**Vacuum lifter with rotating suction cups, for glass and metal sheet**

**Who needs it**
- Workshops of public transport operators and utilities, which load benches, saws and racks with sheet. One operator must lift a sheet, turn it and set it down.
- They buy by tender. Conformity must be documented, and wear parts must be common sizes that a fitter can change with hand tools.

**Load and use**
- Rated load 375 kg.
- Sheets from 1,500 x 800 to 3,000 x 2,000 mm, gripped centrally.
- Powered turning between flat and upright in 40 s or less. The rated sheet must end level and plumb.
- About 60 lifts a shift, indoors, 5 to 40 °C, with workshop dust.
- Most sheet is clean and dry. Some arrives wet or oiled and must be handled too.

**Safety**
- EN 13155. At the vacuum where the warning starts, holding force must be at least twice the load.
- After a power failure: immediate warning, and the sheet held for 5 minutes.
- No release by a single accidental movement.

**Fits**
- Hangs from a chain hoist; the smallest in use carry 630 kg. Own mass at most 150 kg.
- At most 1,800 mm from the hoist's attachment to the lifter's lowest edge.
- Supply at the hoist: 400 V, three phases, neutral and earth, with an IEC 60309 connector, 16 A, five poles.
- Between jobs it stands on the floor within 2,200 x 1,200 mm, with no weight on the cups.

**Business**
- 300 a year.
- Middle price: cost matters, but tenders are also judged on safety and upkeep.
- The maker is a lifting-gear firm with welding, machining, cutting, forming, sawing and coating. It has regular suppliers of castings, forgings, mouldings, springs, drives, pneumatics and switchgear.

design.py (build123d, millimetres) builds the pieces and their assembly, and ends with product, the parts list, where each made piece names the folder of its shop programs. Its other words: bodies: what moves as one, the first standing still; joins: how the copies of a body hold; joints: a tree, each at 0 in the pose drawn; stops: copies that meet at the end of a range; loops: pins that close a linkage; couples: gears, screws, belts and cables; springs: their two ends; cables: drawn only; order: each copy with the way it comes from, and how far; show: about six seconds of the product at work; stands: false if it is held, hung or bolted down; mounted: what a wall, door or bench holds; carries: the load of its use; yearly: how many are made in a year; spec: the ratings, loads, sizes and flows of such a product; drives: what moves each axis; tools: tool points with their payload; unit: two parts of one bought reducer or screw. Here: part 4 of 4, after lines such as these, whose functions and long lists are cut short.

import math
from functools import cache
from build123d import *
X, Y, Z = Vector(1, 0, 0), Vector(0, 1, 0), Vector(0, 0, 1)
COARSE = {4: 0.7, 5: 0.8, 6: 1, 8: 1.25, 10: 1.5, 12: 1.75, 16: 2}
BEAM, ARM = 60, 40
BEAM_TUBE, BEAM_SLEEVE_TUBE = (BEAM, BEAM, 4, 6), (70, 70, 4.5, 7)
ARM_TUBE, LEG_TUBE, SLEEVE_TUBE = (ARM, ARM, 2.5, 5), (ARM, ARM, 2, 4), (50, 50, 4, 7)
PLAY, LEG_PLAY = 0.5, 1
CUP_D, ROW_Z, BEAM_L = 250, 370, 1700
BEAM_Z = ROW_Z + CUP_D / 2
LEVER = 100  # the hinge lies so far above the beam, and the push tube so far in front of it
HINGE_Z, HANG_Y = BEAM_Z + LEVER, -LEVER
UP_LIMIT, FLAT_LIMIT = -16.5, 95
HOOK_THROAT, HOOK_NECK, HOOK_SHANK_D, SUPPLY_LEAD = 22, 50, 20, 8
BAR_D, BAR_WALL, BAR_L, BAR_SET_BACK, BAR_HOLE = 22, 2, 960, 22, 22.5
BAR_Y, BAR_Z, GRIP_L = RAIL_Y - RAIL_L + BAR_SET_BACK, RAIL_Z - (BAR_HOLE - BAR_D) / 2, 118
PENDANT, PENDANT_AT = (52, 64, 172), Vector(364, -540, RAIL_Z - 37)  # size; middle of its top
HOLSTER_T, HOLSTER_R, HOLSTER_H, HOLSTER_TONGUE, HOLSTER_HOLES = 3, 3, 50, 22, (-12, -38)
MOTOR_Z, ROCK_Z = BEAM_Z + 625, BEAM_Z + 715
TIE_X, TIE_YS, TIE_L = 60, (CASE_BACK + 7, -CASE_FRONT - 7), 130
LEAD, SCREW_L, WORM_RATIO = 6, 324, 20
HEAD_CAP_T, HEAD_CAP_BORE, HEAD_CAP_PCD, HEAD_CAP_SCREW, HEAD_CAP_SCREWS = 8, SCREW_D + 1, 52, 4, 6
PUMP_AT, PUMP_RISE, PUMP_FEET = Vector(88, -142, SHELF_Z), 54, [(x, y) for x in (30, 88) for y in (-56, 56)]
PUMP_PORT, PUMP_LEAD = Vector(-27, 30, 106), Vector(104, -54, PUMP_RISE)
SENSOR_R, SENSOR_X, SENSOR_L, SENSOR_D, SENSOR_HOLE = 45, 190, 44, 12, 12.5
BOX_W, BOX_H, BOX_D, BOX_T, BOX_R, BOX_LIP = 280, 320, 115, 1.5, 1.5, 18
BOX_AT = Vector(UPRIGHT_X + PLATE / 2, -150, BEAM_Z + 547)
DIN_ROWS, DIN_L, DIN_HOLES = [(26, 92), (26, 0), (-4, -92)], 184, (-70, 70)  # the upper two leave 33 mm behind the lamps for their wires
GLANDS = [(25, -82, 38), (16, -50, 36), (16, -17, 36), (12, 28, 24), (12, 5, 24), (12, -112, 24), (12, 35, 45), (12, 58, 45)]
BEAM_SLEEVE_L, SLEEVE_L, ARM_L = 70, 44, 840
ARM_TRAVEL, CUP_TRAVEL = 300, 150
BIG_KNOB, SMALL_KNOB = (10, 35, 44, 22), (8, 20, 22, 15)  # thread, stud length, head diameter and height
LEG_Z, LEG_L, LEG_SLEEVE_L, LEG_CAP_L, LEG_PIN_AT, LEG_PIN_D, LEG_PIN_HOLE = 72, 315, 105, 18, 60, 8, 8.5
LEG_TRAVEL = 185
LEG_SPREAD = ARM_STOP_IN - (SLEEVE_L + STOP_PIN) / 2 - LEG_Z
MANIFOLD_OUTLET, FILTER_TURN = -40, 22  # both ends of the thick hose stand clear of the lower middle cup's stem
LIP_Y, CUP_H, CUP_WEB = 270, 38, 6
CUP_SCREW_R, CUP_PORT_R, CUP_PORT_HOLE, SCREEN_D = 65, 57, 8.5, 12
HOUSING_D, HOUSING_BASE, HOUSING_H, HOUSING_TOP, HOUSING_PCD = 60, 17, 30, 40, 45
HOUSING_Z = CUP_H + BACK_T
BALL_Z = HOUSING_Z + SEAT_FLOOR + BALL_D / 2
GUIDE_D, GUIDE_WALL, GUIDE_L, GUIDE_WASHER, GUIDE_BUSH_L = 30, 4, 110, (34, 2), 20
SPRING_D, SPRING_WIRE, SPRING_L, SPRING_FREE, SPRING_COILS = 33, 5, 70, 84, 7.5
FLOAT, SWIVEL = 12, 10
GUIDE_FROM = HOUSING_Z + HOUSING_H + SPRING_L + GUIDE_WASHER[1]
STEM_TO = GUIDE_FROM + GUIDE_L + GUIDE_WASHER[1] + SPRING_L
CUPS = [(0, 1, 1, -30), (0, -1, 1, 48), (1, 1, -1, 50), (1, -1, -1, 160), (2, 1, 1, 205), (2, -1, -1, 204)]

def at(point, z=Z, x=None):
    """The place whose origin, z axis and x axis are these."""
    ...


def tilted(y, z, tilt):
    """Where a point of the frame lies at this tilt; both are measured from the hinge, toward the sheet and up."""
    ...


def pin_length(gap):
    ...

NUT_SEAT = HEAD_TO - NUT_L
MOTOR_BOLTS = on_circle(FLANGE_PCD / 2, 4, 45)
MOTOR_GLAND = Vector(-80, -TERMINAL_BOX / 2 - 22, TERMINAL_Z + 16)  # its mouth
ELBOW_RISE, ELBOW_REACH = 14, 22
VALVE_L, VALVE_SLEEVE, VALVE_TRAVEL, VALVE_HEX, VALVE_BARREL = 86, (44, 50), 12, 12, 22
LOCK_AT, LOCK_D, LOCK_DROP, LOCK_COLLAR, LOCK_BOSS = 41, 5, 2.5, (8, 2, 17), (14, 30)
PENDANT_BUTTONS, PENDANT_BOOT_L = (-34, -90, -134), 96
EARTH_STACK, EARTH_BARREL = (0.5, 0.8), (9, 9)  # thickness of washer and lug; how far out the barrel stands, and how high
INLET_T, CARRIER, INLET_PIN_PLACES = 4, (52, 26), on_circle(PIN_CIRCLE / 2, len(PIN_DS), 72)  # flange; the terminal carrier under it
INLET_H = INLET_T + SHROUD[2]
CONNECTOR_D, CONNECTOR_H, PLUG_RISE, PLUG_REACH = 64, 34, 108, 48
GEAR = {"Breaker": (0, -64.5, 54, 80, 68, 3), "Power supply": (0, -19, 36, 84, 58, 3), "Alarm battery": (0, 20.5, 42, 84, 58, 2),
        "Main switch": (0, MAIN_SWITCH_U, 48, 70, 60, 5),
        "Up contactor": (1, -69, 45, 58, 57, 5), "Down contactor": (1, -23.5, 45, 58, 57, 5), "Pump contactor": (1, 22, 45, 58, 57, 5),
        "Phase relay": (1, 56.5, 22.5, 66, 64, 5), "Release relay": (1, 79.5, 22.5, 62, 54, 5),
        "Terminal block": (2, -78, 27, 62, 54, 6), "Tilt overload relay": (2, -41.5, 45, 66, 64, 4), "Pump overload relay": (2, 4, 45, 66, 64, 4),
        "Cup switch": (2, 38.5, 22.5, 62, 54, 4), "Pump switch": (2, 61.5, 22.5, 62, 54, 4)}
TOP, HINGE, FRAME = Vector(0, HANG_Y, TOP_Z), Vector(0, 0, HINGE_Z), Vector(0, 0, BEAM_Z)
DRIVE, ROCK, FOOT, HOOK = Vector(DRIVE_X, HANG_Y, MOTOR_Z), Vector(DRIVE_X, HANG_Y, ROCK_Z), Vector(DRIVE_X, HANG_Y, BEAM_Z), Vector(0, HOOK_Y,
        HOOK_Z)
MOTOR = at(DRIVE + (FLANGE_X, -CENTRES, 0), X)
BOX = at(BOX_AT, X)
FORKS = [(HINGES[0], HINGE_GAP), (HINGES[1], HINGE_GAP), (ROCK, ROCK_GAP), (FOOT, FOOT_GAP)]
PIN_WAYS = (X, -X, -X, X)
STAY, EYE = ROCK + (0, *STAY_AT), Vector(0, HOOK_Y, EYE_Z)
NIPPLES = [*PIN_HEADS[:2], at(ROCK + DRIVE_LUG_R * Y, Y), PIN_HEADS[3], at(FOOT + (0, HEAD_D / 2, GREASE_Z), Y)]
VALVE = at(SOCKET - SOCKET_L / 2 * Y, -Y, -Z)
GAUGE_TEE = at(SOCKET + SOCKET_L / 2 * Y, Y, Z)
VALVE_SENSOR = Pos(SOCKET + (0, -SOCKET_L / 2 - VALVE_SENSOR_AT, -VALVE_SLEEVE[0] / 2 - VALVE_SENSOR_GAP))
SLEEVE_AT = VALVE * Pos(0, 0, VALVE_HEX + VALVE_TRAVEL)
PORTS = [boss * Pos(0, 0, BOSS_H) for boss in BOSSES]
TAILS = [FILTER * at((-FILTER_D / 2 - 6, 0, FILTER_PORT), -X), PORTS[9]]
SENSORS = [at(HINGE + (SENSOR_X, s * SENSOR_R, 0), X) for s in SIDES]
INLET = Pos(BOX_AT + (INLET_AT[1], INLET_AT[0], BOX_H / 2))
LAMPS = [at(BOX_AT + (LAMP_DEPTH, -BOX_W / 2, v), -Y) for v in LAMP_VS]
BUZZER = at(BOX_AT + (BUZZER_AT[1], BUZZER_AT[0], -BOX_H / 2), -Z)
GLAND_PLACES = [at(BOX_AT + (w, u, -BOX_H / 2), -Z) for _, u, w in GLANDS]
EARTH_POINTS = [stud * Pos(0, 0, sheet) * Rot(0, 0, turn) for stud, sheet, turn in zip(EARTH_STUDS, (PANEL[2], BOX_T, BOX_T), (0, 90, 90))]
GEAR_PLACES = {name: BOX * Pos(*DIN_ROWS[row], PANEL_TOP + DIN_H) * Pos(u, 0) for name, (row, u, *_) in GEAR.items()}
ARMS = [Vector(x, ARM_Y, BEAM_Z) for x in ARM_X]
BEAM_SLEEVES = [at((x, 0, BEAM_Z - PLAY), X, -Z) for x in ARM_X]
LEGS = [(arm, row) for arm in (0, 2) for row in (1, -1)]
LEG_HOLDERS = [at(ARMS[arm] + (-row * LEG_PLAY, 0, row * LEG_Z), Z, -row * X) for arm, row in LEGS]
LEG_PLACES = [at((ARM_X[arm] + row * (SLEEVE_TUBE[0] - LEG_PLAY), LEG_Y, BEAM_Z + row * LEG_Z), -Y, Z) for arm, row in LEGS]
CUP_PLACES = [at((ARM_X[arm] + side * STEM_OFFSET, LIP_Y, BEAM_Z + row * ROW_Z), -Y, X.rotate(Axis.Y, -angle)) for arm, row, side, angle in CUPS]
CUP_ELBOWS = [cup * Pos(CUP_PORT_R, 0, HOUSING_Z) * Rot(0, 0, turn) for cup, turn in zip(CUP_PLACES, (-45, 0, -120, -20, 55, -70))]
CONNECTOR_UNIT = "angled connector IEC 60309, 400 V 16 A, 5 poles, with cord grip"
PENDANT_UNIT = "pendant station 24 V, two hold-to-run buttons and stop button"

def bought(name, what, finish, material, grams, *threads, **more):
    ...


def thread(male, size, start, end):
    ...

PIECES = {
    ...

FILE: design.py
    **bought("Overload relay", "solid-state overload relay 400 V, 0.32 to 1.25 A, with trip contact", "light grey plastic", "PA6 V0", 140),
    **bought("Vacuum switch", "rail vacuum switch 24 V, two changeover contacts, and a make contact with its own set point", "blue plastic", "PA6 V0", 70),
    **bought("Terminal block", "terminal block, 6 ways, 400 V 17 A", "grey plastic", "PA6 V0", 80),
    **bought("Green lamp", "pilot lamp 22 mm, 24 V 0.4 W, green", "#23a866 plastic", "PC V0", 18, thread(True, (22, 1), 0, -16)),
    **bought("White lamp", "pilot lamp 22 mm, 24 V 0.4 W, white", "white plastic", "PC V0", 18, thread(True, (22, 1), 0, -16)),
    **bought("Red lamp", "pilot lamp 22 mm, 24 V 0.4 W, red", "#d8485a plastic", "PC V0", 18, thread(True, (22, 1), 0, -16)),
    **bought("Buzzer", "panel buzzer 22 mm, 24 V 0.5 W", "black plastic", "PC V0", 18, thread(True, (22, 1), 0, -14)),
    **bought("Lamp nut", "panel nut M22x1", "black plastic", "PA6", 2, thread(False, (22, 1), 0, 6)),
    **bought("Legend holder", "legend holder 22 mm", "black plastic", "ABS", 1),
    **bought("Legend", "legend holder 22 mm", "white plastic", "ABS", 0.2),
    **bought("Supply inlet", "panel inlet IEC 60309, 400 V 16 A, 5 poles", "#5e1a1c plastic", "PA6 V0", 150),
    **bought("Supply connector", CONNECTOR_UNIT, "#5e1a1c plastic", "PA6 V0", 130),
    **bought("Connector boot", CONNECTOR_UNIT, "black plastic", "PA6 V0", 50),
    **{name: spec for size, use in ((25, "Large"), (16, "Motor"), (12, "Small")) for name, spec in {
        **bought(f"{use} gland", f"cable gland M{size}x1.5", "black plastic", "PA6", size / 2, thread(True, (size, 1.5), 0, -8)),
        **bought(f"{use} gland nut", f"gland lock nut M{size}x1.5", "black plastic", "PA6", 1, thread(False, (size, 1.5), 0, 4))}.items()},
    **bought("Pendant", PENDANT_UNIT, "#f5bd1f plastic", "ABS", 270,
             *[thread(False, 4, (-PENDANT[0] / 2, 0, v), (10 - PENDANT[0] / 2, 0, v)) for v in HOLSTER_HOLES]),
    **bought("Pendant boot", PENDANT_UNIT, "black rubber", "rubber", 25),
    **bought("Stop button", PENDANT_UNIT, "red plastic", "ABS", 25),
    **bought("Tilt button", PENDANT_UNIT, "black plastic", "ABS", 15),
}


# ---------------------------------------------------------------- order of assembly

def copies(piece, *numbers):
    return [f"{piece}-{k}" for k in numbers or (1,)]


def run(piece, first, last):
    return copies(piece, *range(first, last + 1))


def share(piece, k, each):
    """The copies that belong to the k-th of several equal units."""
    return run(piece, (k - 1) * each + 1, k * each)


def one(*pieces):
    return [f"{piece}-1" for piece in pieces]


def put(names, way=None, travel=40, **more):
    return {"put": [names] if isinstance(names, str) else names, **({"from": way, "travel": travel} if way is not None else {}), **more}


def pair(piece, way, travel=40, first=1):
    """Two copies, put on from opposite sides."""
    return [put(f"{piece}-{first}", -way, travel), put(f"{piece}-{first + 1}", way, travel)]


def group(name, *steps):
    return {"group": name, "steps": list(steps)}


def cup_groups(k):
    return [group(f"holder {k}", put(f"Holder plate-{k}"), put(f"Guide tube-{k}", Y, GUIDE_L), *pair("Guide bush", -Y, 30, 2 * k - 1),
                  *pair("Guide washer", -Y, 30, 2 * k - 1)),
            group(f"cup {k}", put(f"Ball housing-{k}"), put(f"Ball stud-{k}", Y, 90), put(f"Stem-{k}", -Y), put(f"Ball seat-{k}", Y),
                  put(f"Back plate-{k}", Y), put(share("Housing screw", k, 3), Y), put(f"Suction cup-{k}", Y, 60),
                  put(f"Clamp disc-{k}", Y, 60), put(share("Cup screw", k, 4), -Y), put(f"Port screen-{k}", Y),
                  put([f"Cup elbow-{k}", f"Port plug-{k}"], -Y),
                  put(f"Stem spring-{2 * k - 1}", -Y, 340))]


def leg_groups(k):
    row = LEGS[k - 1][1]
    return [group(f"leg holder {k}", put(f"Arm sleeve-{k}"), put(f"Arm sleeve nut-{k}", -row * X), put(f"Leg sleeve-{k}", row * X)),
            group(f"leg {k}", put(f"Leg-{k}"), put(f"Leg foot-{k}", Y))]


def arm_group(k):
    return group(f"arm {k}", put(f"Beam sleeve-{k}"), put(f"Beam sleeve nut-{k}", -Z), put(f"Cross arm-{k}", Y), *pair("Arm cap", -Z, 40, 2 * k - 1))


def fork_group(name, plate, first, way, *more):
    return group(name, put(plate), put(copies("Frame lug", first, first + 1), way), *more)


def earthed(k, way):
    return [put(f"Earth stud-{k}", -way), *[put(f"Earth {piece}-{k}", way, 20) for piece in ("lock washer", "lug", "nut")]]


def pinned(pin, k):
    along = PIN_WAYS[k - 1]
    return [put(pin, -along, pin_length(FORKS[k - 1][1]) + 5), put(f"Keeper-{k}", along, 15), put(f"Keeper bolt-{k}", along, 25),
            put(f"Grease nipple-{k}", NIPPLES[k - 1].z_axis.direction, 15)]


SIX, FOUR = range(1, 7), range(1, 5)
REDUCER_PARTS = one("Reducer case", "Worm wheel", "Worm", "Worm bearing", "Input bearing", "Input seal") + run("Wheel bearing", 1,
        2) + run("Wheel seal", 1, 2)
MOTOR_PARTS = one("Motor frame", "Motor stator", "Motor rotor", "Motor cowl") + run("Motor bearing", 1, 2)
GEAR_ROWS = [one("Breaker", "Power supply", "Alarm battery", "Main switch"), run("Contactor", 1, 3) + one("Phase relay", "Release relay"),
             one("Terminal block") + run("Overload relay", 1, 2) + run("Vacuum switch", 1, 2)]
GLAND_NAMES = one("Large gland") + run("Motor gland", 1, 2) + run("Small gland", 1, 5)
GLAND_NUTS = one("Large gland nut") + run("Motor gland nut", 1, 2) + run("Small gland nut", 1, 5)
FILTER_WAY = (-Z).rotate(Axis.Y, FILTER_TURN)
PENDANT_PARTS = one("Pendant", "Pendant boot", "Stop button") + run("Tilt button", 1, 2)

ORDER = [
    group("reservoir", put("Top beam-1"), *pair("Top beam cap", X), put(run("Port boss", 1, 2), -Y)),
    group("pot", put("Pot shell-1"), *pair("Pot lid", -Z), put("Port boss-3", -Y), put("Port boss-11", Y), put("Switch vane-1", -Z)),
    group("left upright", put("Clamp plate-1"), put("Left upright-1", -Z)),
    group("right upright", put("Clamp plate-2"), put("Right upright-1", -Z), put("@pot", -X), put("Pump shelf-1", -X, 160)),
    group("handle", put("Cross tube-1"), put("Valve socket-1", -Y), *pair("Handle rail", X), put("Handlebar-1", X, BAR_L),
          put(copies("Rail cap", 1, 3), Y), put(copies("Rail cap", 2, 4), -Y), put(one("Pendant bracket", "Sensor bracket"), -Z)),
    group("hanger", put("@handle"), put("@left upright", Y, 250), put("@right upright", Y, 250), *pair("Hinge bush", X, 25)),
    group("eye", put("Eye plate-1"), put("Lifting eye-1", Z)),
    group("drive clamp", put("Clamp plate-3"), put("Drive lug-1", -Z), put("Rock bush-1", X, 60)),
    group("drive head", put("Drive plate-1"), put(run("Rock lug", 1, 2), Z)),
    group("push tube", put("Push tube-1"), put("Push foot-1", -Z), put("Nut housing-1", Z), *pair("Foot bush", X)),
    group("jack", put(one("Lead screw", "Lead nut", "Safety nut")), put("@push tube", -Z, 130), put(["Nut set screw-1", "Grease nipple-5"], Y),
          put("Nut cap-1", Z, 400), put(run("Nut cap screw", 1, HEAD_CAP_SCREWS), Z, 400)),
    group("gear motor", put(REDUCER_PARTS), put(MOTOR_PARTS, X, 50),
          *[put(f"Motor screw-{k}", path=[[21, 0, 0], [0, y, z]]) for k, (y, z) in enumerate(MOTOR_BOLTS, 1)]),
    group("drive", put("@jack"), put("Thrust collar-1", Z, 140),
          put(["Thrust bearing race-2", "Thrust bearing runner-2"], Z, 130), put("Drive plate-2", Z, 130), put("Shaft key-1", X, 80),
          put("@gear motor", Z, 160), put("@drive head", Z, 60), put(["Thrust bearing race-1", "Thrust bearing runner-1"], Z, 90),
          put("Shaft nut-1", Z, 90), put("Shaft set screw-1", -Y), put(run("Tie bolt", 1, 4), Z, TIE_L + 10), put(run("Tie nut", 1, 4), -Z),
          put("Stay tube-1", Z), put("Stay bolt-1", -X, 120), put("Stay nut-1", X)),
    group("manifold", put("Manifold-1"), *pair("Manifold cap", X), put(run("Port boss", 4, 9), -Y), put("Port boss-10", -Z),
          put(run("Cup cock", 1, 6), -Y), put("Hose tail-2", -Z)),
    fork_group("left hinge", "Clamp plate-7", 1, Z), fork_group("right hinge", "Clamp plate-8", 3, Z),
    fork_group("lever", "Lever plate-1", 5, -Y, put(run("Lever key", 1, 2), Y)),
    *[arm_group(k) for k in (1, 2, 3)], *[g for k in FOUR for g in leg_groups(k)], *[g for k in SIX for g in cup_groups(k)],
    group("beam", put("Main beam-1"), *pair("Beam cap", X), put("Switch bracket-1", Z)),
    group("frame", put("@beam"), put("@arm 2", -X, BEAM_L / 2 + 100), put(run("Beam stop pin", 1, 4), Y, 70), put("@arm 1", -X, 100),
          put("@arm 3", X, 100), put(run("Arm knob", 1, 3), -Z),
          *pair("End stud", X), *pair("End plate", X), *pair("End nut", X),
          put(["@left hinge", "@right hinge"], Z), put(run("Clamp plate", 9, 10), -Z), put(run("Clamp bolt", 13, 20), Z, 120),
          put(run("Clamp nut", 13, 20), -Z),
          put("@lever", -Y), put("Lever plate-2", Y), put(run("Heavy clamp bolt", 5, 8), -Y, 120), put(run("Heavy clamp nut", 5, 8), Y),
          put(run("Manifold strap", 1, 2), Y), put(run("Beam U-bolt", 1, 2), -Y, 90), put(run("Beam U-bolt nut", 1, 4), Y), put("@manifold", -Y, 90),
          put(run("Manifold U-bolt", 1, 2), -Y, 60), put(run("Manifold U-bolt nut", 1, 4), Y),
          *[step for k, (_, row) in enumerate(LEGS, 1)
            for step in (put(f"@leg holder {k}", row * Z, ARM_L / 2), put(f"Sleeve knob-{k}", -row * X), put(f"@leg {k}", Y, LEG_L + 10))],
          put(run("Leg pin", 1, 4), Z, 65), *[put(f"Leg stop pin-{k}", row * X, 55) for k, (_, row) in enumerate(LEGS, 1)],
          put(run("Leg cap", 1, 4), -Y), put(run("Arm stop pin", 1, 12), Y, 50),
          put([f"@holder {k}" for k in SIX], Y, 80), put(run("Holder U-bolt", 1, 12), -Y, 70), put(run("Holder nut", 1, 24), Y, 20),
          put([f"@cup {k}" for k in SIX], Y, 260), put(run("Stop tube", 1, 6), -Y, 120), put(copies("Stem spring", *range(2, 13, 2)), -Y, 130),
          put(run("Spring seat", 1, 6), -Y), put(run("Stem nut", 1, 6), -Y)),
    group("box top", put("Box top-1"), put(run("Clinch nut", 5, 8), -Z)),
    group("box", put("Box shell-1"), put(run("Standoff", 1, 4), -X), *earthed(2, X), put(run("Clinch nut", 1, 4), path=[[-20, 0, 0], [0, 0, BOX_H]]),
          put("@box top", Z), put("Box floor-1", -Z),
          put("Supply inlet-1", Z), put(run("Inlet screw", 1, 4), Z), put(GLAND_NAMES + one("Buzzer"), -Z),
          put(GLAND_NUTS + ["Lamp nut-4"], path=[[0, 0, 30], [BOX_D, 0, 0]]),
          *[put([f"Legend holder-{k}", f"Legend-{k}"], -Y) for k in (1, 2, 3)], put(one("Green lamp", "White lamp", "Red lamp"), -Y, 60),
          put(run("Lamp nut", 1, 3), Y, 50)),
    group("switchgear", put("Mounting panel-1"), put(run("Rail nut", 1, 6), -X), *earthed(1, X), put(run("DIN rail", 1, 3), X),
          put(run("Rail screw", 1, 6), X), *[put(name, X) for row in GEAR_ROWS for name in row]),
    group("cover", put("Box cover-1"), *earthed(3, -X), put("Main handle-1", X), put("Lamp nut-5", -X)),

    put("@hanger"), put(one("Vacuum pump", "Pump rotor"), Z, 120), put(run("Pump screw", 1, 4), Z), put(run("Pump nut", 1, 4), -Z, 15),
    put("Pot tail-1", -Y), put("Sensing elbow-1", Y),
    put("@reservoir", Z), put(run("Clamp plate", 4, 5), Z), put(run("Clamp bolt", 1, 8), Z, 120), put(run("Clamp nut", 1, 8), -Z),
    put("@drive clamp", -Z), put("Clamp plate-6", Z), put(run("Clamp bolt", 9, 12), Z, 120), put(run("Clamp nut", 9, 12), -Z),
    put("@eye", Z), put("Eye plate-2", -Z), put(run("Heavy clamp bolt", 1, 4), Z, 120), put(run("Heavy clamp nut", 1, 4), -Z),
    put(run("Reservoir elbow", 1, 2), -Y),
    put("@drive", path=[[0, 0, -70], [0, 400, 0]]), put(run("Rock spacer", 1, 2), -Y, 80), *pinned("Rock pin-1", 3),
    put("Check valve-1", path=[[0, 0, 15], [0, 150, 0]]),
    put("@frame", -Z, 500), *pinned("Hinge pin-1", 1), *pinned("Hinge pin-2", 2), *pinned("Foot pin-1", 4),
    put(run("Switch nut", 3, 4), -Z, 20), put(run("Limit switch", 1, 2), -X, 50), put(run("Switch nut", 1, 2), -X, 40),
    put("Switch nut-6", Z, 8), put(one("Slide valve body", "Slide valve sleeve", "Slide valve lock"), -Y, 15), put("Supply tee-1", -Y, 12),
    put("Valve sensor-1", -Z), put("Switch nut-5", -Z), put("Gauge tee-1", Y),
    put(one("Filter", "Filter element"), Y), put(one("Gauge", "Gauge needle"), Z), put("Hose tail-1", FILTER_WAY),
    *[put(f"Small ferrule-{k}", way, 25) for k, way in enumerate((Z, -Y, -Z, X), 1)],
    *[put(f"Large ferrule-{k}", way, 25) for k, way in enumerate((FILTER_WAY, -Z), 1)],
    put("@box", X), put(run("Box pad", 1, 2), X, 130), put(run("Box screw", 1, 4), X, 130),
    put("@switchgear", X, 130), put(run("Panel screw", 1, 4), X, 130), put("Box gasket-1", X), put(run("Cover spacer", 1, 4), X), put("@cover", X),
    put(run("Cover screw", 1, 4), X),
    put(PENDANT_PARTS, X, 70), put(run("Pendant screw", 1, 2), -X), *pair("Grip", X, GRIP_L + 10), put(one("Supply connector", "Connector boot"), Z),
    put(one("Hook", "Hook swivel"), path=[[0, 0, 120]], turn={"at": HOOK, "axis": -Y, "angle": 135}), put("Hook latch-1", -Y), put("Lead clip-1", X),
]


def in_steps(steps):
    return [name for step in steps for name in (in_steps(step["steps"]) if "group" in step else step["put"]) if name[0] != "@"]


def in_groups(*names):
    return in_steps([step for step in ORDER if step.get("group") in names])


# ---------------------------------------------------------------- what moves as one; a later body takes its copies out of the earlier ones

def bodies():
    claims = {"hoist": [], "hanger": in_steps(ORDER), "hook": one("Hook", "Hook latch"),
              "drive": in_groups("drive", "drive head", "gear motor") + ["Rock pin-1", "Keeper-3", "Keeper bolt-3"] + run("Rock spacer", 1, 2),
              "rotor": one("Motor rotor", "Worm"),
              "push tube": in_groups("push tube", "jack"),
              "screw": one("Worm wheel", "Lead screw", "Thrust collar", "Shaft key", "Shaft nut", "Shaft set screw")
              + run("Thrust bearing runner", 1, 2),
              "frame": in_groups("frame", "beam", "manifold", "left hinge", "right hinge", "lever", "arm 2") + run("Hinge pin", 1, 2)
              + one("Foot pin") + [name for piece in ("Keeper", "Keeper bolt", "Grease nipple") for name in copies(piece, 1, 2, 4)]
              + run("Limit switch", 1, 2) + run("Switch nut", 1, 4) + ["Large ferrule-2"],
              "valve sleeve": one("Slide valve sleeve"), "valve lock": one("Slide valve lock")}
    for k in (1, 3):
        claims[ARM_BODIES[k - 1]] = in_groups(f"arm {k}") + share("Arm stop pin", k, 4)
        claims[f"{ARM_BODIES[k - 1]} knob"] = [f"Arm knob-{k}"]
    for k in FOUR:
        claims |= {f"leg holder {k}": in_groups(f"leg holder {k}"), f"leg knob {k}": [f"Sleeve knob-{k}"],
                   f"leg {k}": in_groups(f"leg {k}") + [f"Leg cap-{k}", f"Leg stop pin-{k}"], f"leg pin {k}": [f"Leg pin-{k}"]}
    for k in SIX:
        claims |= {f"holder {k}": in_groups(f"holder {k}") + share("Holder U-bolt", k, 2) + share("Holder nut", k, 4),
                   f"cup {k}": in_groups(f"cup {k}"),
                   f"stem {k}": [f"{piece}-{k}" for piece in ("Stem", "Ball stud", "Stop tube", "Spring seat", "Stem nut")] + share("Stem spring", k,
                           2)}
    owner = {name: body for body, names in claims.items() for name in names} | dict.fromkeys(one("Hook swivel", "Lead clip"), "hoist")
    return {body: [name for name in owner if owner[name] == body] for body in claims}


ARM_BODIES = ("left arm", "frame", "right arm")


def point(place, x=0, y=0, z=0):
    return (place * Pos(x, y, z)).position


def heading(place, local):
    return point(place, *local) - point(place)


def joined(how, *pairs):
    return [[a, b, how] for a, b in pairs]


def to_one(names, other):
    return [(name, other) for name in names]


def alike(piece, other, numbers, each=1, offset=0):
    return [(name, f"{other}-{k + offset}") for k in numbers for name in share(piece, k, each)]


# Pipe threads are set with sealant. Threadlocker holds the ball studs, the end studs, and every screw of the pivots, the drive and the cups
# that has no lock nut.
# Welds are MIG fillets, the box's seams TIG. All are made before coating; those round the beam caps, leg feet and push foot are dressed flush.
JOINS = joined(
    "weld", *to_one(run("Top beam cap", 1, 2) + run("Port boss", 1, 2), "Top beam-1"), ("Lifting eye-1", "Eye plate-1"),
    ("Drive lug-1", "Clamp plate-3"),
    ("Left upright-1", "Clamp plate-1"), ("Right upright-1", "Clamp plate-2"), ("Handle rail-1", "Left upright-1"),
    *to_one(["Handle rail-2", "Pot shell-1", "Pump shelf-1"], "Right upright-1"),
    *to_one(run("Handle rail", 1, 2) + one("Valve socket", "Sensor bracket"), "Cross tube-1"), *to_one(run("Handle rail", 1, 2), "Handlebar-1"),
    *alike("Rail cap", "Handle rail", (1, 2), 2), ("Pendant bracket-1", "Handle rail-2"),
    *to_one(run("Pot lid", 1, 2) + copies("Port boss", 3, 11), "Pot shell-1"), ("Switch vane-1", "Pot lid-2"),
    *to_one(run("Rock lug", 1, 2), "Drive plate-1"),
    *to_one(one("Push foot", "Nut housing"), "Push tube-1"),
    *to_one(run("Beam cap", 1, 2) + one("Switch bracket"), "Main beam-1"), *alike("Frame lug", "Clamp plate", (1, 2), 2, 6),
    *to_one(run("Frame lug", 5, 6) + run("Lever key", 1, 2), "Lever plate-1"),
    *alike("Cross arm", "Beam sleeve", (1, 2, 3)), *alike("Beam sleeve nut", "Beam sleeve", (1, 2, 3)), *alike("Arm cap", "Cross arm", (1, 2, 3), 2),
    *alike("Arm sleeve nut", "Arm sleeve", FOUR),
    *alike("Guide tube", "Holder plate", SIX), *alike("Leg sleeve", "Arm sleeve", FOUR), *alike("Leg foot", "Leg", FOUR),
    *to_one(run("Manifold cap", 1, 2) + run("Port boss", 4, 10), "Manifold-1"),
    *to_one(one("Box top", "Box floor"), "Box shell-1"),
) + joined(
    "press", ("Hinge bush-1", "Left upright-1"), ("Hinge bush-2", "Right upright-1"), ("Rock bush-1", "Drive lug-1"),
    *to_one(run("Foot bush", 1, 2), "Push foot-1"),
    *alike("Leg stop pin", "Leg", FOUR), *alike("Arm stop pin", "Cross arm", (1, 2, 3), 4),
    *to_one(run("Beam stop pin", 1, 4), "Main beam-1"), *alike("Guide bush", "Guide tube", SIX, 2),
    *alike("Port screen", "Clamp disc", SIX), *alike("Leg cap", "Leg", FOUR), *to_one(run("Grip", 1, 2), "Handlebar-1"),
    *to_one(run("Standoff", 1, 4) + run("Clinch nut", 1, 4) + ["Earth stud-2"], "Box shell-1"),
    *to_one(run("Clinch nut", 5, 8), "Box top-1"), *to_one(run("Rail nut", 1, 6) + ["Earth stud-1"], "Mounting panel-1"),
    ("Earth stud-3", "Box cover-1"),
    ("Supply connector-1", "Supply inlet-1"),  # it is plugged in, and a lug latches it
) + joined("snap", *[(name, f"DIN rail-{k}") for k, row in enumerate(GEAR_ROWS, 1) for name in row])
JOINS += joined("crimp", *zip(run("Small ferrule", 1, 4), one("Check valve", "Pot tail", "Supply tee", "Supply tee")),
                *alike("Large ferrule", "Hose tail", (1, 2)))


def joint(name, kind, on, moves, origin, axis, limits=None, **more):
    return {"name": name, "type": kind, "on": on, "moves": moves, "at": origin, "axis": axis, **({"range": limits} if limits else {}), **more}


def stop(name, value, *between):
    return {"joint": name, "at": value, "between": list(between)}


def linkage(tilt):
    """The stroke of the screw and the swing of the drive at this tilt, and the lever on which the screw then works."""
    foot = tilted(HANG_Y, -LEVER, tilt)
    reach = Vector(HANG_Y, ROCK_Z - HINGE_Z) - foot
    return ROCK_Z - BEAM_Z - reach.length, math.degrees(math.atan2(reach.X, reach.Y)), abs(foot.cross(reach).Z) / reach.length


STROKES, SWINGS, LEVERS = zip(*[linkage(tilt) for tilt in (UP_LIMIT, *range(math.ceil(UP_LIMIT), FLAT_LIMIT + 1))])
LOOSE = 360  # a knob is eased by one turn, and can be screwed right out
# The middle arm is shut in between two stop pins; its knob only takes up the sleeve's play.
# The cocks' levers, the buttons, the gauge's needle and the pump's rotor move in their bought units, and have no joints here
JOINTS = [
    # The swivel turns all round, but the supply lead allows a quarter turn each way
    joint("swivel", "hinge", "hoist", "hook", HOOK + (HOOK_NECK + 8) * Z, Z, holds_by="hand"),
    joint("swing", "hinge", "hook", "hanger", EYE, -X, slack=True, holds_by="load"),  # the eye hangs loose on the hook
    joint("tilt", "hinge", "hanger", "frame", HINGE, -X, [UP_LIMIT, FLAT_LIMIT]),
    joint("rock", "hinge", "hanger", "drive", ROCK, -X, [round(min(SWINGS) - 0.1, 1), round(max(SWINGS) + 0.1, 1)]),
    joint("stroke", "slide", "drive", "push tube", FOOT + NUT_SEAT * Z, Z, [round(min(STROKES), 2), round(max(STROKES), 2)]),
    joint("screw", "hinge", "drive", "screw", DRIVE, Z),
    joint("rotor", "hinge", "drive", "rotor", MOTOR.position, X),
    joint("valve", "slide", "hanger", "valve sleeve", VALVE.position, Y, [0, VALVE_TRAVEL], holds_by=one("Slide valve sleeve", "Slide valve body")),
    joint("valve lock", "slide", "valve sleeve", "valve lock", point(SLEEVE_AT, z=LOCK_AT), -Z, [0, LOCK_DROP],
          holds_by=one("Slide valve lock", "Slide valve sleeve"), after={"valve": VALVE_TRAVEL}),
]
STOPS, SPRINGS = [], []
for k, s in ((1, -1), (3, 1)):
    arm, end = ARM_BODIES[k - 1], (k + 1) // 2
    JOINTS += [joint(f"{arm} knob", "screw", arm, f"{arm} knob", point(BEAM_SLEEVES[k - 1], BEAM / 2), -Z, [0, LOOSE], pitch=COARSE[BIG_KNOB[0]]),
               joint(arm, "slide", "frame", arm, point(BEAM_SLEEVES[k - 1]), -s * X, [0, ARM_TRAVEL], holds_by=[f"Arm knob-{k}", "Main beam-1"],
                     after={f"{arm} knob": LOOSE})]
    STOPS += [stop(arm, 0, f"Beam sleeve-{k}", f"End plate-{end}"), stop(arm, ARM_TRAVEL, f"Beam sleeve-{k}", f"Beam stop pin-{end}")]
for k, (arm, row) in enumerate(LEGS, 1):
    holder, inward = f"leg holder {k}", (BEAM_SLEEVE_TUBE[0] + SLEEVE_TUBE[0]) / 2 - row * PLAY - LEG_Z
    JOINTS += [joint(f"leg knob {k}", "screw", holder, f"leg knob {k}", point(LEG_HOLDERS[k - 1], ARM / 2), -row * X, [0, LOOSE],
                     pitch=COARSE[SMALL_KNOB[0]]),
               joint(holder, "slide", ARM_BODIES[arm], holder, point(LEG_HOLDERS[k - 1]), row * Z, [inward, LEG_SPREAD],
                     holds_by=[f"Sleeve knob-{k}", f"Cross arm-{arm + 1}"], after={f"leg knob {k}": LOOSE, f"leg {k}": LEG_TRAVEL}),
               joint(f"leg pin {k}", "slide", holder, f"leg pin {k}", point(LEG_PLACES[k - 1], z=LEG_PIN_AT), Z, [0, 60], comes_out=True),
               joint(f"leg {k}", "slide", holder, f"leg {k}", point(LEG_PLACES[k - 1]), Y, [0, LEG_TRAVEL], holds_by=[f"Leg pin-{k}", f"Leg-{k}"],
                     after={f"leg pin {k}": 60})]
    STOPS += [stop(holder, inward, f"Leg sleeve-{k}", f"Beam sleeve-{arm + 1}"),
              stop(holder, LEG_SPREAD, f"Arm sleeve-{k}", f"Arm stop pin-{4 * arm + 4 - (row > 0)}"),
              stop(f"leg {k}", 0, f"Leg foot-{k}", f"Leg sleeve-{k}"), stop(f"leg {k}", LEG_TRAVEL, f"Leg stop pin-{k}", f"Leg sleeve-{k}")]
for k, (arm, row, _, _) in enumerate(CUPS, 1):
    cup, holder, pin = CUP_PLACES[k - 1], f"holder {k}", 4 * arm + 2 - (row > 0)
    # A holder slides when its four nuts are eased; they have no joints here
    JOINTS += [joint(holder, "slide", ARM_BODIES[arm], holder, ARMS[arm] + row * ROW_Z * Z, -row * Z, [0, CUP_TRAVEL],
                     holds_by=[f"Holder plate-{k}", f"Cross arm-{arm + 1}"]),
               joint(f"float {k}", "slide", holder, f"stem {k}", point(cup, z=GUIDE_FROM), -Y, [-FLOAT, FLOAT]),
               # The cup turns all round on its ball, as far as its hose allows
               joint(f"cup {k}", "ball", f"stem {k}", f"cup {k}", point(cup, z=BALL_Z), -Y, {"tilt": [-SWIVEL, SWIVEL], "lean": [-SWIVEL, SWIVEL],
                       "turn": [-30, 30]}, holds_by=[f"Stem spring-{2 * k - 1}", f"Ball housing-{k}"])]
    STOPS += [stop(holder, 0, f"Holder plate-{k}", f"Arm stop pin-{pin}"), stop(holder, CUP_TRAVEL, f"Holder plate-{k}", f"Arm stop pin-{pin + 2}"),
              stop(f"float {k}", FLOAT, f"Stem-{k}", f"Guide washer-{2 * k - 1}"),
              stop(f"float {k}", -FLOAT, f"Stop tube-{k}", f"Guide washer-{2 * k}")]
    SPRINGS += [{"copy": f"Stem spring-{2 * k - 1}", "from": [f"cup {k}", point(cup, z=HOUSING_Z + HOUSING_H)],
                 "to": [holder, point(cup, z=HOUSING_Z + HOUSING_H + SPRING_L)]},
                {"copy": f"Stem spring-{2 * k}", "from": [holder, point(cup, z=STEM_TO - SPRING_L)], "to": [f"stem {k}", point(cup, z=STEM_TO)]}]


# ---------------------------------------------------------------- hoses and leads

def way(body, x, y, z, *towards):
    """A point on a lead's way, from the middle of the main beam."""
    return [body, FRAME + (x, y, z), *([Vector(*towards).normalized()] if towards else [])]


def leaves(body, place, start, local=(0, 0, 1)):
    return [body, point(place, *start), heading(place, local)]


def enters(body, place, end, local=(0, 0, 1)):
    return [body, point(place, *end), -heading(place, local)]


def coil(bodies, start, bend, end, turns, radius=15):
    """A spiral along a bow from start to end; its halves go with the two bodies."""
    a, b, c = (FRAME + p for p in (start, bend, end))
    side, steps = (b - a).cross(c - b).normalized(), 6 * turns

    def spot(t):
        out, turn = ((b - a) * (1 - t) + (c - b) * t).normalized().cross(side), 2 * math.pi * turns * t
        return a * (1 - t) ** 2 + b * (2 * t * (1 - t)) + c * t**2 + (side * math.cos(turn) + out * math.sin(turn)) * radius * min(1, turns * t,
                turns * (1 - t))

    return [[bodies[2 * k > steps], spot(k / steps), (spot(k / steps + 1e-4) - spot(k / steps - 1e-4)).normalized()] for k in (0,
            *range(3, steps - 2), steps)]


def cable(d, finish, *through):
    return {"d": d, "finish": finish, "through": list(through)}


BLACK, PALE_HOSE = "black rubber", "#9c8672 plastic"
MOUTH, INTO_MOUTH = (ELBOW_REACH - 10, 0, ELBOW_RISE), (1, 0, 0)
CUP_COILS = [([(-512, -64, -152)], (-544, -96, -110), (-585, -160, 70), (-680, 125, 250), 8),
             ([], (-442, -44, -166), (-535, 30, -200), (-668, 168, -268), 9),
             ([(98, -76, -152)], (112, -108, -112), (112, -140, 20), (105, 150, 300), 9),
             ([], (-90, -30, -172), (-92, 60, -200), (-92, 160, -290), 6),
             ([(507, -64, -152)], (532, -98, -108), (595, -160, 50), (790, 138, 255), 11),
             ([], (440, -44, -166), (535, 40, -250), (670, 178, -345), 9)]  # points from the cock; start, bend and end of the coil; turns


def cup_hose(k):
    lead_in, *bow = CUP_COILS[k - 1]
    return cable(6, BLACK, leaves("frame", PORTS[k + 2], MOUTH, INTO_MOUTH), *[way("frame", *p) for p in lead_in],
                 *coil(("frame", ARM_BODIES[CUPS[k - 1][0]]), *bow),
                 enters(f"cup {k}", CUP_ELBOWS[k - 1], (ELBOW_REACH + 6, 0, ELBOW_RISE), INTO_MOUTH),
                 enters(f"cup {k}", CUP_ELBOWS[k - 1], MOUTH, INTO_MOUTH))


def from_gland(k, gear):
    """From the underside of a piece of rail gear, down through the gland beneath it."""
    row, _, _, height, _, _ = GEAR[gear]
    gland = GLAND_PLACES[k]
    return [leaves("hanger", gland, (0, 0, height / 2 - DIN_ROWS[row][1] - BOX_H / 2)), leaves("hanger", gland, (0, 0, 23))]


def from_terminals(k, u, w):
    """From the underside of the terminal block, along the box's floor behind the motor leads, and down through a gland."""
    foot, bend, side = DIN_ROWS[-1][1] - GEAR["Terminal block"][3] / 2, 13, math.copysign(1, GLANDS[k][1] - u)
    return [["hanger", point(BOX, u, foot, w), -Z],
            *[["hanger", point(BOX, along, foot - bend, w), side * Y] for along in (u + side * bend, GLANDS[k][1] - side * bend)],
            *[leaves("hanger", GLAND_PLACES[k], (0, 0, z)) for z in (-10, 23)]]


def terminal(gear, pole, side):
    _, _, width, height, depth, poles = GEAR[gear]
    return point(GEAR_PLACES[gear], (pole - (poles + 1) / 2) * width / poles, side * (height - 13) / 2, 0.7 * depth - 3)


def wire(finish, start, end, first=X, last=X):
    """A core in the box; it runs in front of the gear, under the cover."""
    level = BOX_AT.X + BOX_D - 14
    run_along = Vector(0, end.Y - start.Y, end.Z - start.Z).normalized()
    corners = [p + out * 12 * (out != X) for p, out in ((start, first), (end, last))]
    over = [Vector(level, p.Y, p.Z) + run_along * s * 8 for p, s in zip(corners, (1, -1))]
    return cable(2.5, finish, ["hanger", start, first], *[["hanger", p, run_along] for p in over], ["hanger", end, -last])


def earth_core(k, lead):
    """From the panel's earth lug, round the lowest row of gear, and on inside the sheath of a motor's lead."""
    level, gland = BOX_AT.X + BOX_D - 14, GLAND_PLACES[k]
    inside = point(gland, z=-14)
    return cable(2.5, EARTH, ["hanger", PANEL_LUG, X], ["hanger", Vector(level, PANEL_LUG.Y, PANEL_LUG.Z - 12), -Z],
                 ["hanger", Vector(level, inside.Y, inside.Z + 22), -Z],
                 ["hanger", Vector(level - 12, inside.Y, inside.Z + 11), -X], ["hanger", inside + (11, 0, 11), -X], ["hanger", inside, -Z],
                 leaves("hanger", gland, (0, 0, 23)), *lead)


TOPS, BOTTOMS = 1, -1
PHASES, NEUTRAL, EARTH, CONTROL, ZERO_VOLTS = "brown plastic", "blue plastic", "green plastic", "red plastic", "white plastic"
INLET_PINS = [point(INLET, x, y, -CARRIER[1]) for x, y in INLET_PIN_PLACES]
LAMP_FEEDS, LAMP_RETURNS = ([point(lamp, y=y, z=1.5 - 42) for lamp in LAMPS] for y in (4, -4))
BUZZER_FEED, BUZZER_RETURN = (point(BUZZER, y=y, z=-19) for y in (4, -4))
PANEL_LUG, SHELL_LUG, COVER_LUG = (point(place, EARTH_BARREL[0], 0, EARTH_STACK[0] + EARTH_BARREL[1]) for place in EARTH_POINTS)
MOTOR_LEAD = [way("hanger", 266, -218, 340, -1, -0.7, 0), way("hanger", 228, -246, 372), way("hanger", 150, -246, 470),
              enters("drive", MOTOR, MOTOR_GLAND, (0, -1, 0))]
PUMP_FLEX = [way("hanger", 266, -180, 341, -1, -0.7, 0), way("hanger", 240, -206, 360), way("hanger", 206, -228, 392),
             enters("hanger", Pos(PUMP_AT), PUMP_LEAD, (0, -1, 0))]
UP, DOWN, PUMP, TILT_RELAY, PUMP_RELAY = "Up contactor", "Down contactor", "Pump contactor", "Tilt overload relay", "Pump overload relay"
MAIN, PHASE_RELAY, RELEASE, BATTERY, TERMINALS = "Main switch", "Phase relay", "Release relay", "Alarm battery", "Terminal block"
CUP_SWITCH, PUMP_SWITCH = "Cup switch", "Pump switch"
AUXILIARY, COIL = 4, 5  # poles 1 to 3 carry the phases; the fourth is a contactor's interlock, or a relay's trip contact
PLUS, MINUS = ("Power supply", 1, BOTTOMS), ("Power supply", 3, BOTTOMS)
GUARDED, ALARM, BACKED = (PHASE_RELAY, 4, TOPS), (RELEASE, 2, TOPS), (MAIN, 5, TOPS)  # 0 V while the phases are right; the alarm's feed; the battery
CORES = [(PHASES, *ends) for k in (1, 2, 3) for ends in (
    ((MAIN, k, BOTTOMS), ("Breaker", k, TOPS)), (("Breaker", k, BOTTOMS), (UP, k, TOPS)), ((UP, k, TOPS), (DOWN, k, TOPS)),
    ((DOWN, k, TOPS), (PUMP, k, TOPS)), ((PUMP, k, TOPS), (PHASE_RELAY, k, TOPS)), ((PUMP, k, BOTTOMS), (PUMP_RELAY, k, TOPS)),
    ((UP, k, BOTTOMS), (TILT_RELAY, k, TOPS)), ((DOWN, k, BOTTOMS), (TILT_RELAY, 4 - k, TOPS)))]  # down swaps two phases
CORES += [(PHASES, ("Breaker", 3, BOTTOMS), ("Power supply", 1, TOPS)), (NEUTRAL, (MAIN, 4, BOTTOMS), ("Power supply", 3, TOPS)),
          (CONTROL, PLUS, (TERMINALS, 1, TOPS)), (ZERO_VOLTS, (PHASE_RELAY, 4, BOTTOMS), MINUS)]
# Tilt coils; the cup switch and the release relay lie side by side in the up coil's line
CORES += [(CONTROL, (TERMINALS, 4, TOPS), (CUP_SWITCH, 3, TOPS)), *[(CONTROL, (CUP_SWITCH, 3, end), (RELEASE, 3, end)) for end in (TOPS, BOTTOMS)],
          (CONTROL, (RELEASE, 3, BOTTOMS), (DOWN, AUXILIARY, BOTTOMS)), (CONTROL, (DOWN, AUXILIARY, TOPS), (UP, COIL, TOPS)),
          (CONTROL, (TERMINALS, 5, TOPS), (UP, AUXILIARY, BOTTOMS)), (CONTROL, (UP, AUXILIARY, TOPS), (DOWN, COIL, TOPS)),
          (ZERO_VOLTS, (UP, COIL, BOTTOMS), (DOWN, COIL, BOTTOMS)), (ZERO_VOLTS, (DOWN, COIL, BOTTOMS), (TILT_RELAY, AUXILIARY, TOPS)),
          (ZERO_VOLTS, (TILT_RELAY, AUXILIARY, BOTTOMS), GUARDED)]
# Pump coil and release relay
CORES += [(CONTROL, PLUS, (PUMP_SWITCH, 1, TOPS)), (CONTROL, (PUMP_SWITCH, 1, BOTTOMS), (PUMP, COIL, TOPS)),
          (ZERO_VOLTS, (PUMP, COIL, BOTTOMS), (PUMP_RELAY, AUXILIARY, TOPS)), (ZERO_VOLTS, (PUMP_RELAY, AUXILIARY, BOTTOMS), GUARDED),
          (CONTROL, (TERMINALS, 6, TOPS), (RELEASE, 1, TOPS)), (ZERO_VOLTS, (RELEASE, 1, BOTTOMS), MINUS)]
# Alarm. The release relay's poles 2 and 4 are closed on hold, 3 and 5 at release; the cup switch's 1 and 3 with vacuum, 2 without.
# The cup switch's 4 has its own set point: it stays closed until the vacuum has fallen to -3 kPa, and feeds the alarm past the main switch
CORES += [(CONTROL, PLUS, (BATTERY, 1, BOTTOMS)), (ZERO_VOLTS, MINUS, (BATTERY, 1, TOPS)), (CONTROL, (BATTERY, 2, BOTTOMS), (MAIN, 5, BOTTOMS)),
          (CONTROL, BACKED, (CUP_SWITCH, 1, TOPS)), (CONTROL, (CUP_SWITCH, 2, BOTTOMS), (RELEASE, 2, BOTTOMS)),
          *[(CONTROL, (CUP_SWITCH, 1, BOTTOMS), (RELEASE, k, BOTTOMS)) for k in (4, 5)], (CONTROL, (RELEASE, 5, TOPS), (PHASE_RELAY, 5, BOTTOMS)),
          (CONTROL, BACKED, (PHASE_RELAY, 5, TOPS)), (CONTROL, (PHASE_RELAY, 5, BOTTOMS), ALARM),
          (CONTROL, (BATTERY, 2, BOTTOMS), (CUP_SWITCH, 4, BOTTOMS)), (CONTROL, (CUP_SWITCH, 4, TOPS), (PHASE_RELAY, 5, TOPS))]

# Rails: 400 V, three phases, 2 A from the hoist's lead (five cores of 1 mm2, fused 10 A at the hoist) through the main switch and the 6 A breaker;
# 24 V 1.2 A from the power supply; 24 V 0.1 A for the alarm from the battery module, through the main switch's fifth contact or, while there is
# vacuum in the cups, through the cup switch's fourth.
# Phase relay: no contactor can close, and the white lamp stays dark, unless all three phases are there and in the right order.
# Tilt motor, 1.1 A: up and down contactors, interlocked by contacts and by a lever, overload relay, the lead through the first motor gland.
# Pump, 0.6 A: pump contactor, overload relay, the lead through the second gland. The pump switch senses the reservoir, whatever the slide valve
# does; it starts the pump at -70 kPa and stops it at -78 kPa.
# Pendant: terminal 1 feeds its stop button, and that both tilt buttons, which return on 2 and 3; the limit switches lie from 2 to 4 and from 3 to 5.
# Stop cuts both tilt coils and leaves the pump holding the sheet.
# The valve sensor, a make contact, lies from terminal 1 to 6. It pulls the release relay in only while it sees the sleeve at release, so a sensor
# that is knocked away, slack or dead, or whose lead is broken, counts as hold and leaves the alarm armed.
# The cup switch senses the cups' side. On hold it lights the green lamp beyond -60 kPa; anything weaker, down to 0, lights the red lamp, sounds
# the buzzer and bars the tilt toward upright. The phase relay gives the same alarm as soon as the supply fails.
# Vacuum in the cups while the relay says release also gives the alarm, and no green lamp: a shorted lead or a stuck relay shows at every grip.
# Earth: from the inlet to the panel's stud, and on to the shell, the cover and both motors. Each core has a lug of its own on its stud
# Vacuum: cup, cock, manifold, filter, gauge, slide valve, pot and top beam, check valve, pump. Reservoirs, cups and hoses hold 5 L; each lifter is
# tested to lose less than 10 kPa in 5 minutes with the supply off.
CABLES = [
    cable(SUPPLY_LEAD, BLACK, leaves("hoist", at(HOOK + (22, 0, HOOK_NECK + 21), X), (0, 0, 6)),
          *coil(("hoist", "hanger"), HOOK - FRAME + (52, 0, HOOK_NECK + 21), (105, -150, 870), (238, -248, 856), 20, 15),
          enters("hanger", INLET, (-PLUG_REACH, 0, INLET_H + PLUG_RISE), (-1, 0, 0))),
    cable(8, BLACK, *from_gland(1, TILT_RELAY), *MOTOR_LEAD), earth_core(1, MOTOR_LEAD),
    cable(7, BLACK, *from_gland(2, PUMP_RELAY), *PUMP_FLEX), earth_core(2, PUMP_FLEX),
    cable(14, BLACK, *from_gland(0, TERMINALS), way("hanger", 318, -276, 322), way("hanger", 342, -385, 330), way("hanger", 356, -462, 398),
          way("hanger", 363, -512, 412), enters("hanger", Pos(PENDANT_AT), (0, 0, PENDANT_BOOT_L)),
          enters("hanger", Pos(PENDANT_AT), (0, 0, 10))),
    cable(4, BLACK, *from_terminals(3, -80, 21), way("hanger", 277, -122, 300), way("hanger", 272, -118, 255),
          *coil(("frame", "frame"), (266, -123, 234), (205, -170, 110), (140, -85, -15), 8, 13), way("frame", 122, -62, 50),
          enters("frame", SENSORS[0], (0, 0, -SENSOR_L), (0, 0, -1))),
    cable(4, BLACK, *from_terminals(4, -73, 26), way("hanger", 284, -132, 315), way("hanger", 288, -90, 275), way("hanger", 250, 30, 235),
          way("hanger", 190, 80, 190), way("frame", 126, 60, 128), enters("frame", SENSORS[1], (0, 0, -SENSOR_L), (0, 0, -1))),
    cable(4, BLACK, *from_terminals(5, -85, 24), way("hanger", 262, -290, 342), way("hanger", 262, -380, 325), way("hanger", 245, -440, 280),
          way("hanger", 200, -482, 282), way("hanger", 85, -496, 281), way("hanger", 48, -540, 258), way("hanger", 20, -572, 228),
          enters("hanger", VALVE_SENSOR, (0, 0, -SENSOR_L), (0, 0, -1))),
    *[wire(finish, terminal(*start), terminal(*end)) for finish, start, end in CORES],
    *[wire(finish, pin, terminal(MAIN, k, TOPS), -Z) for k, (finish, pin) in enumerate(zip((PHASES, PHASES, PHASES, NEUTRAL), INLET_PINS), 1)],
    wire(EARTH, INLET_PINS[4], PANEL_LUG, -Z), wire(EARTH, PANEL_LUG, SHELL_LUG),
    cable(2.5, EARTH, ["hanger", COVER_LUG, -X], ["hanger", point(BOX, -108, -35, 84), -Z], ["hanger", point(BOX, -112, -85, 84), -Z],
          ["hanger", SHELL_LUG + 20 * X, -X], ["hanger", SHELL_LUG, -X]),
    *[wire(CONTROL, feed, terminal(*source), Y) for feed, source in zip(LAMP_FEEDS, ((RELEASE, 4, TOPS), ("Power supply", 2, BOTTOMS), ALARM))],
    *[wire(ZERO_VOLTS, tail, terminal(*sink), Y) for tail, sink in zip(LAMP_RETURNS, ((BATTERY, 2, TOPS), GUARDED, (BATTERY, 2, TOPS)))],
    wire(CONTROL, BUZZER_FEED, terminal(*ALARM), Z), wire(ZERO_VOLTS, BUZZER_RETURN, terminal(BATTERY, 2, TOPS), Z),

    cable(12, PALE_HOSE, leaves("hanger", Pos(PUMP_AT + PUMP_PORT), (0, 0, 48)), leaves("hanger", Pos(PUMP_AT + PUMP_PORT), (0, 0, 70)),
          way("hanger", 60, -60, 625), way("hanger", 58, -100, 722), way("hanger", 58, -158, 770),
          enters("hanger", PORTS[0], (ELBOW_REACH, 0, ELBOW_RISE), INTO_MOUTH), enters("hanger", PORTS[0], MOUTH, INTO_MOUTH)),
    cable(12, PALE_HOSE, leaves("hanger", PORTS[1], MOUTH, INTO_MOUTH), leaves("hanger", PORTS[1], (ELBOW_REACH + 6, 0, ELBOW_RISE), INTO_MOUTH),
          way("hanger", 160, -236, 660), way("hanger", 140, -305, 430), way("hanger", 104, -410, 240),
          way("hanger", 42, -538, 160), way("hanger", 2, -602, 230), enters("hanger", VALVE, (32, 0, VALVE_L + 13), (1, 0, 0)),
          enters("hanger", VALVE, (12, 0, VALVE_L + 13), (1, 0, 0))),
    cable(12, PALE_HOSE, leaves("hanger", VALVE, (0, 12, VALVE_L + 13), (0, 1, 0)), leaves("hanger", VALVE, (0, 34, VALVE_L + 13), (0, 1, 0)),
          way("hanger", 130, -576, 294), way("hanger", 180, -485, 283), way("hanger", 189, -340, 280),
          enters("hanger", PORTS[2], (0, 0, 32)), enters("hanger", PORTS[2], (0, 0, 9))),
    cable(18, PALE_HOSE, leaves("hanger", TAILS[0], (0, 0, 9)), leaves("hanger", TAILS[0], (0, 0, 32)), way("hanger", -42, -398, 110),
          way("hanger", -42, -345, -55), way("frame", -44, -165, -222), way("frame", MANIFOLD_OUTLET, -62, -226),
          enters("frame", TAILS[1], (0, 0, 32)), enters("frame", TAILS[1], (0, 0, 9))),
    cable(6, BLACK, *from_gland(6, CUP_SWITCH), way("hanger", 296, -156, 286), way("hanger", 268, -270, 282), way("hanger", 262, -400, 302),
          way("hanger", 190, -458, 312, -1, 0, 0), enters("hanger", GAUGE_TEE, (0, 14, 14), (0, 1, 0))),
    cable(6, BLACK, *from_gland(7, PUMP_SWITCH), way("hanger", 290, -62, 328), way("hanger", 250, -32, 345), way("hanger", 210, -25, 342),
          enters("hanger", PORTS[10], (ELBOW_REACH + 6, 0, ELBOW_RISE), INTO_MOUTH), enters("hanger", PORTS[10], MOUTH, INTO_MOUTH)),
    *[cup_hose(k) for k in SIX],
]

# Motor 2.55 N m x worm 20 x 0.79 = 40 N m at the screw; Tr32x6, greased, at 39% gives 16 kN. The lever is shortest, 73 mm, at the upright limit,
# where the rated sheet and the frame ask 1070 N m. The nut runs at 7 mm/s, so 90 degrees take 29 s. The screw, with its lead angle of 3.8 degrees,
# locks itself, and the motor needs no brake. A stalled motor gives twice the thrust, which the journal's shoulder, its nut and the stops bear.
# With the rated sheet the lifter leans by 16 degrees when the sheet is upright and by 5 the other way when it is flat; the tilt makes up for both.
# At -60 kPa, where the alarm sounds, six lips pull 16.5 kN: 4.5 times a flat sheet's rated weight and, at a friction of 0.5, 2.25 times an upright
# one's. EN 13155 asks for 2. The upright rating is for clean, dry sheet; wet or oiled sheet is carried flat only.
# Sheets to 3000 x 2000 are taken, centred, with the long side along the beam: upright, they end below the hook's swivel and the hoist's chain.
RATED_LOAD, THRUST, TILT_LOAD, TILT_SPEED, LEANS = 375, 16000, 1070, 3.1, (16, -5)
TILT_RATED = round(THRUST * min(LEVERS) / 1000)
EASED = {"left arm knob": LOOSE, "right arm knob": LOOSE}
product = {
    "name": "Vacuum sheet lifter, six cups, powered tilt",
    "yearly": 300,
    "pieces": PIECES,
    "bodies": bodies(),
    "joins": JOINS,
    "joints": JOINTS,
    "stops": STOPS,
    "springs": SPRINGS,
    "loops": [{"between": ["push tube", "frame"], "at": FOOT, "axis": X}],
    "couples": [{"follows": "screw", "drive": "stroke", "ratio": -360 / LEAD, "between": ["Lead screw-1", "Lead nut-1"], "unit": True},
                {"follows": "rotor", "drive": "screw", "ratio": WORM_RATIO, "between": ["Worm-1", "Worm wheel-1"], "unit": True}],
    "drives": [{"joint": "tilt", "by": ["Motor stator-1", "Motor rotor-1"], "rated": TILT_RATED, "peak": 2 * TILT_RATED, "speed": TILT_SPEED}],
    "tools": [{"on": f"Suction cup-{k}", "at": point(CUP_PLACES[k - 1]), "payload_kg": RATED_LOAD / len(CUPS)} for k in SIX],
    "cables": CABLES,
    "order": ORDER,
    "show": [{"move": {"tilt": FLAT_LIMIT, "swing": LEANS[1], **EASED}, "seconds": 1.6},
             {"move": {"left arm": 200, "right arm": 200, **{f"holder {k}": 100 for k in SIX}}, "seconds": 1},
             {"move": {**dict.fromkeys(EASED, 0), **{f"float {k}": 10 for k in SIX}, **{f"cup {k}.tilt": 7 for k in SIX}}, "seconds": 0.5},
             {"move": {"valve": VALVE_TRAVEL, **{f"float {k}": 0 for k in SIX}, **{f"cup {k}.tilt": 0 for k in SIX}}, "seconds": 0.4},
             {"move": {"valve lock": LOCK_DROP}, "seconds": 0.2},
             {"move": {"tilt": -LEANS[0], "swing": LEANS[0]}, "seconds": 2.2},
             {"move": {"swivel": 45}, "seconds": 0.8}],
    "carries": [{"on": run("Suction cup", 1, 6), "newtons": round(9.81 * RATED_LOAD)}],
    "stands": False,
    "mounted": ["Hook swivel-1"],
    "spec": {"grams": 120000,
             "volts": 400, "watts": 580,
             "work": [{"drive": "stroke", "by": "motor", "out": "tilt", "travel": FLAT_LIMIT - UP_LIMIT, "newtons": 1000 * TILT_LOAD,
                       "rated": THRUST}],
             "flows": [{"of": "air", "bar": -0.78, "in": point(TAILS[0], z=20), "out": point(VALVE, 25, 0, VALVE_L + 13),
                        "open": {"valve": VALVE_TRAVEL}, "shut": {"valve": 0}, "bore": 4},
                       {"of": "air", "bar": -0.78, "in": point(CUP_PLACES[0], CUP_PORT_R, 0, CUP_H - CUP_WEB - 3),
                        "out": PUMP_AT + PUMP_PORT - 15 * Z, "open": {"valve": VALVE_TRAVEL}, "shut": {"valve": 0}, "bore": 3}]},
}
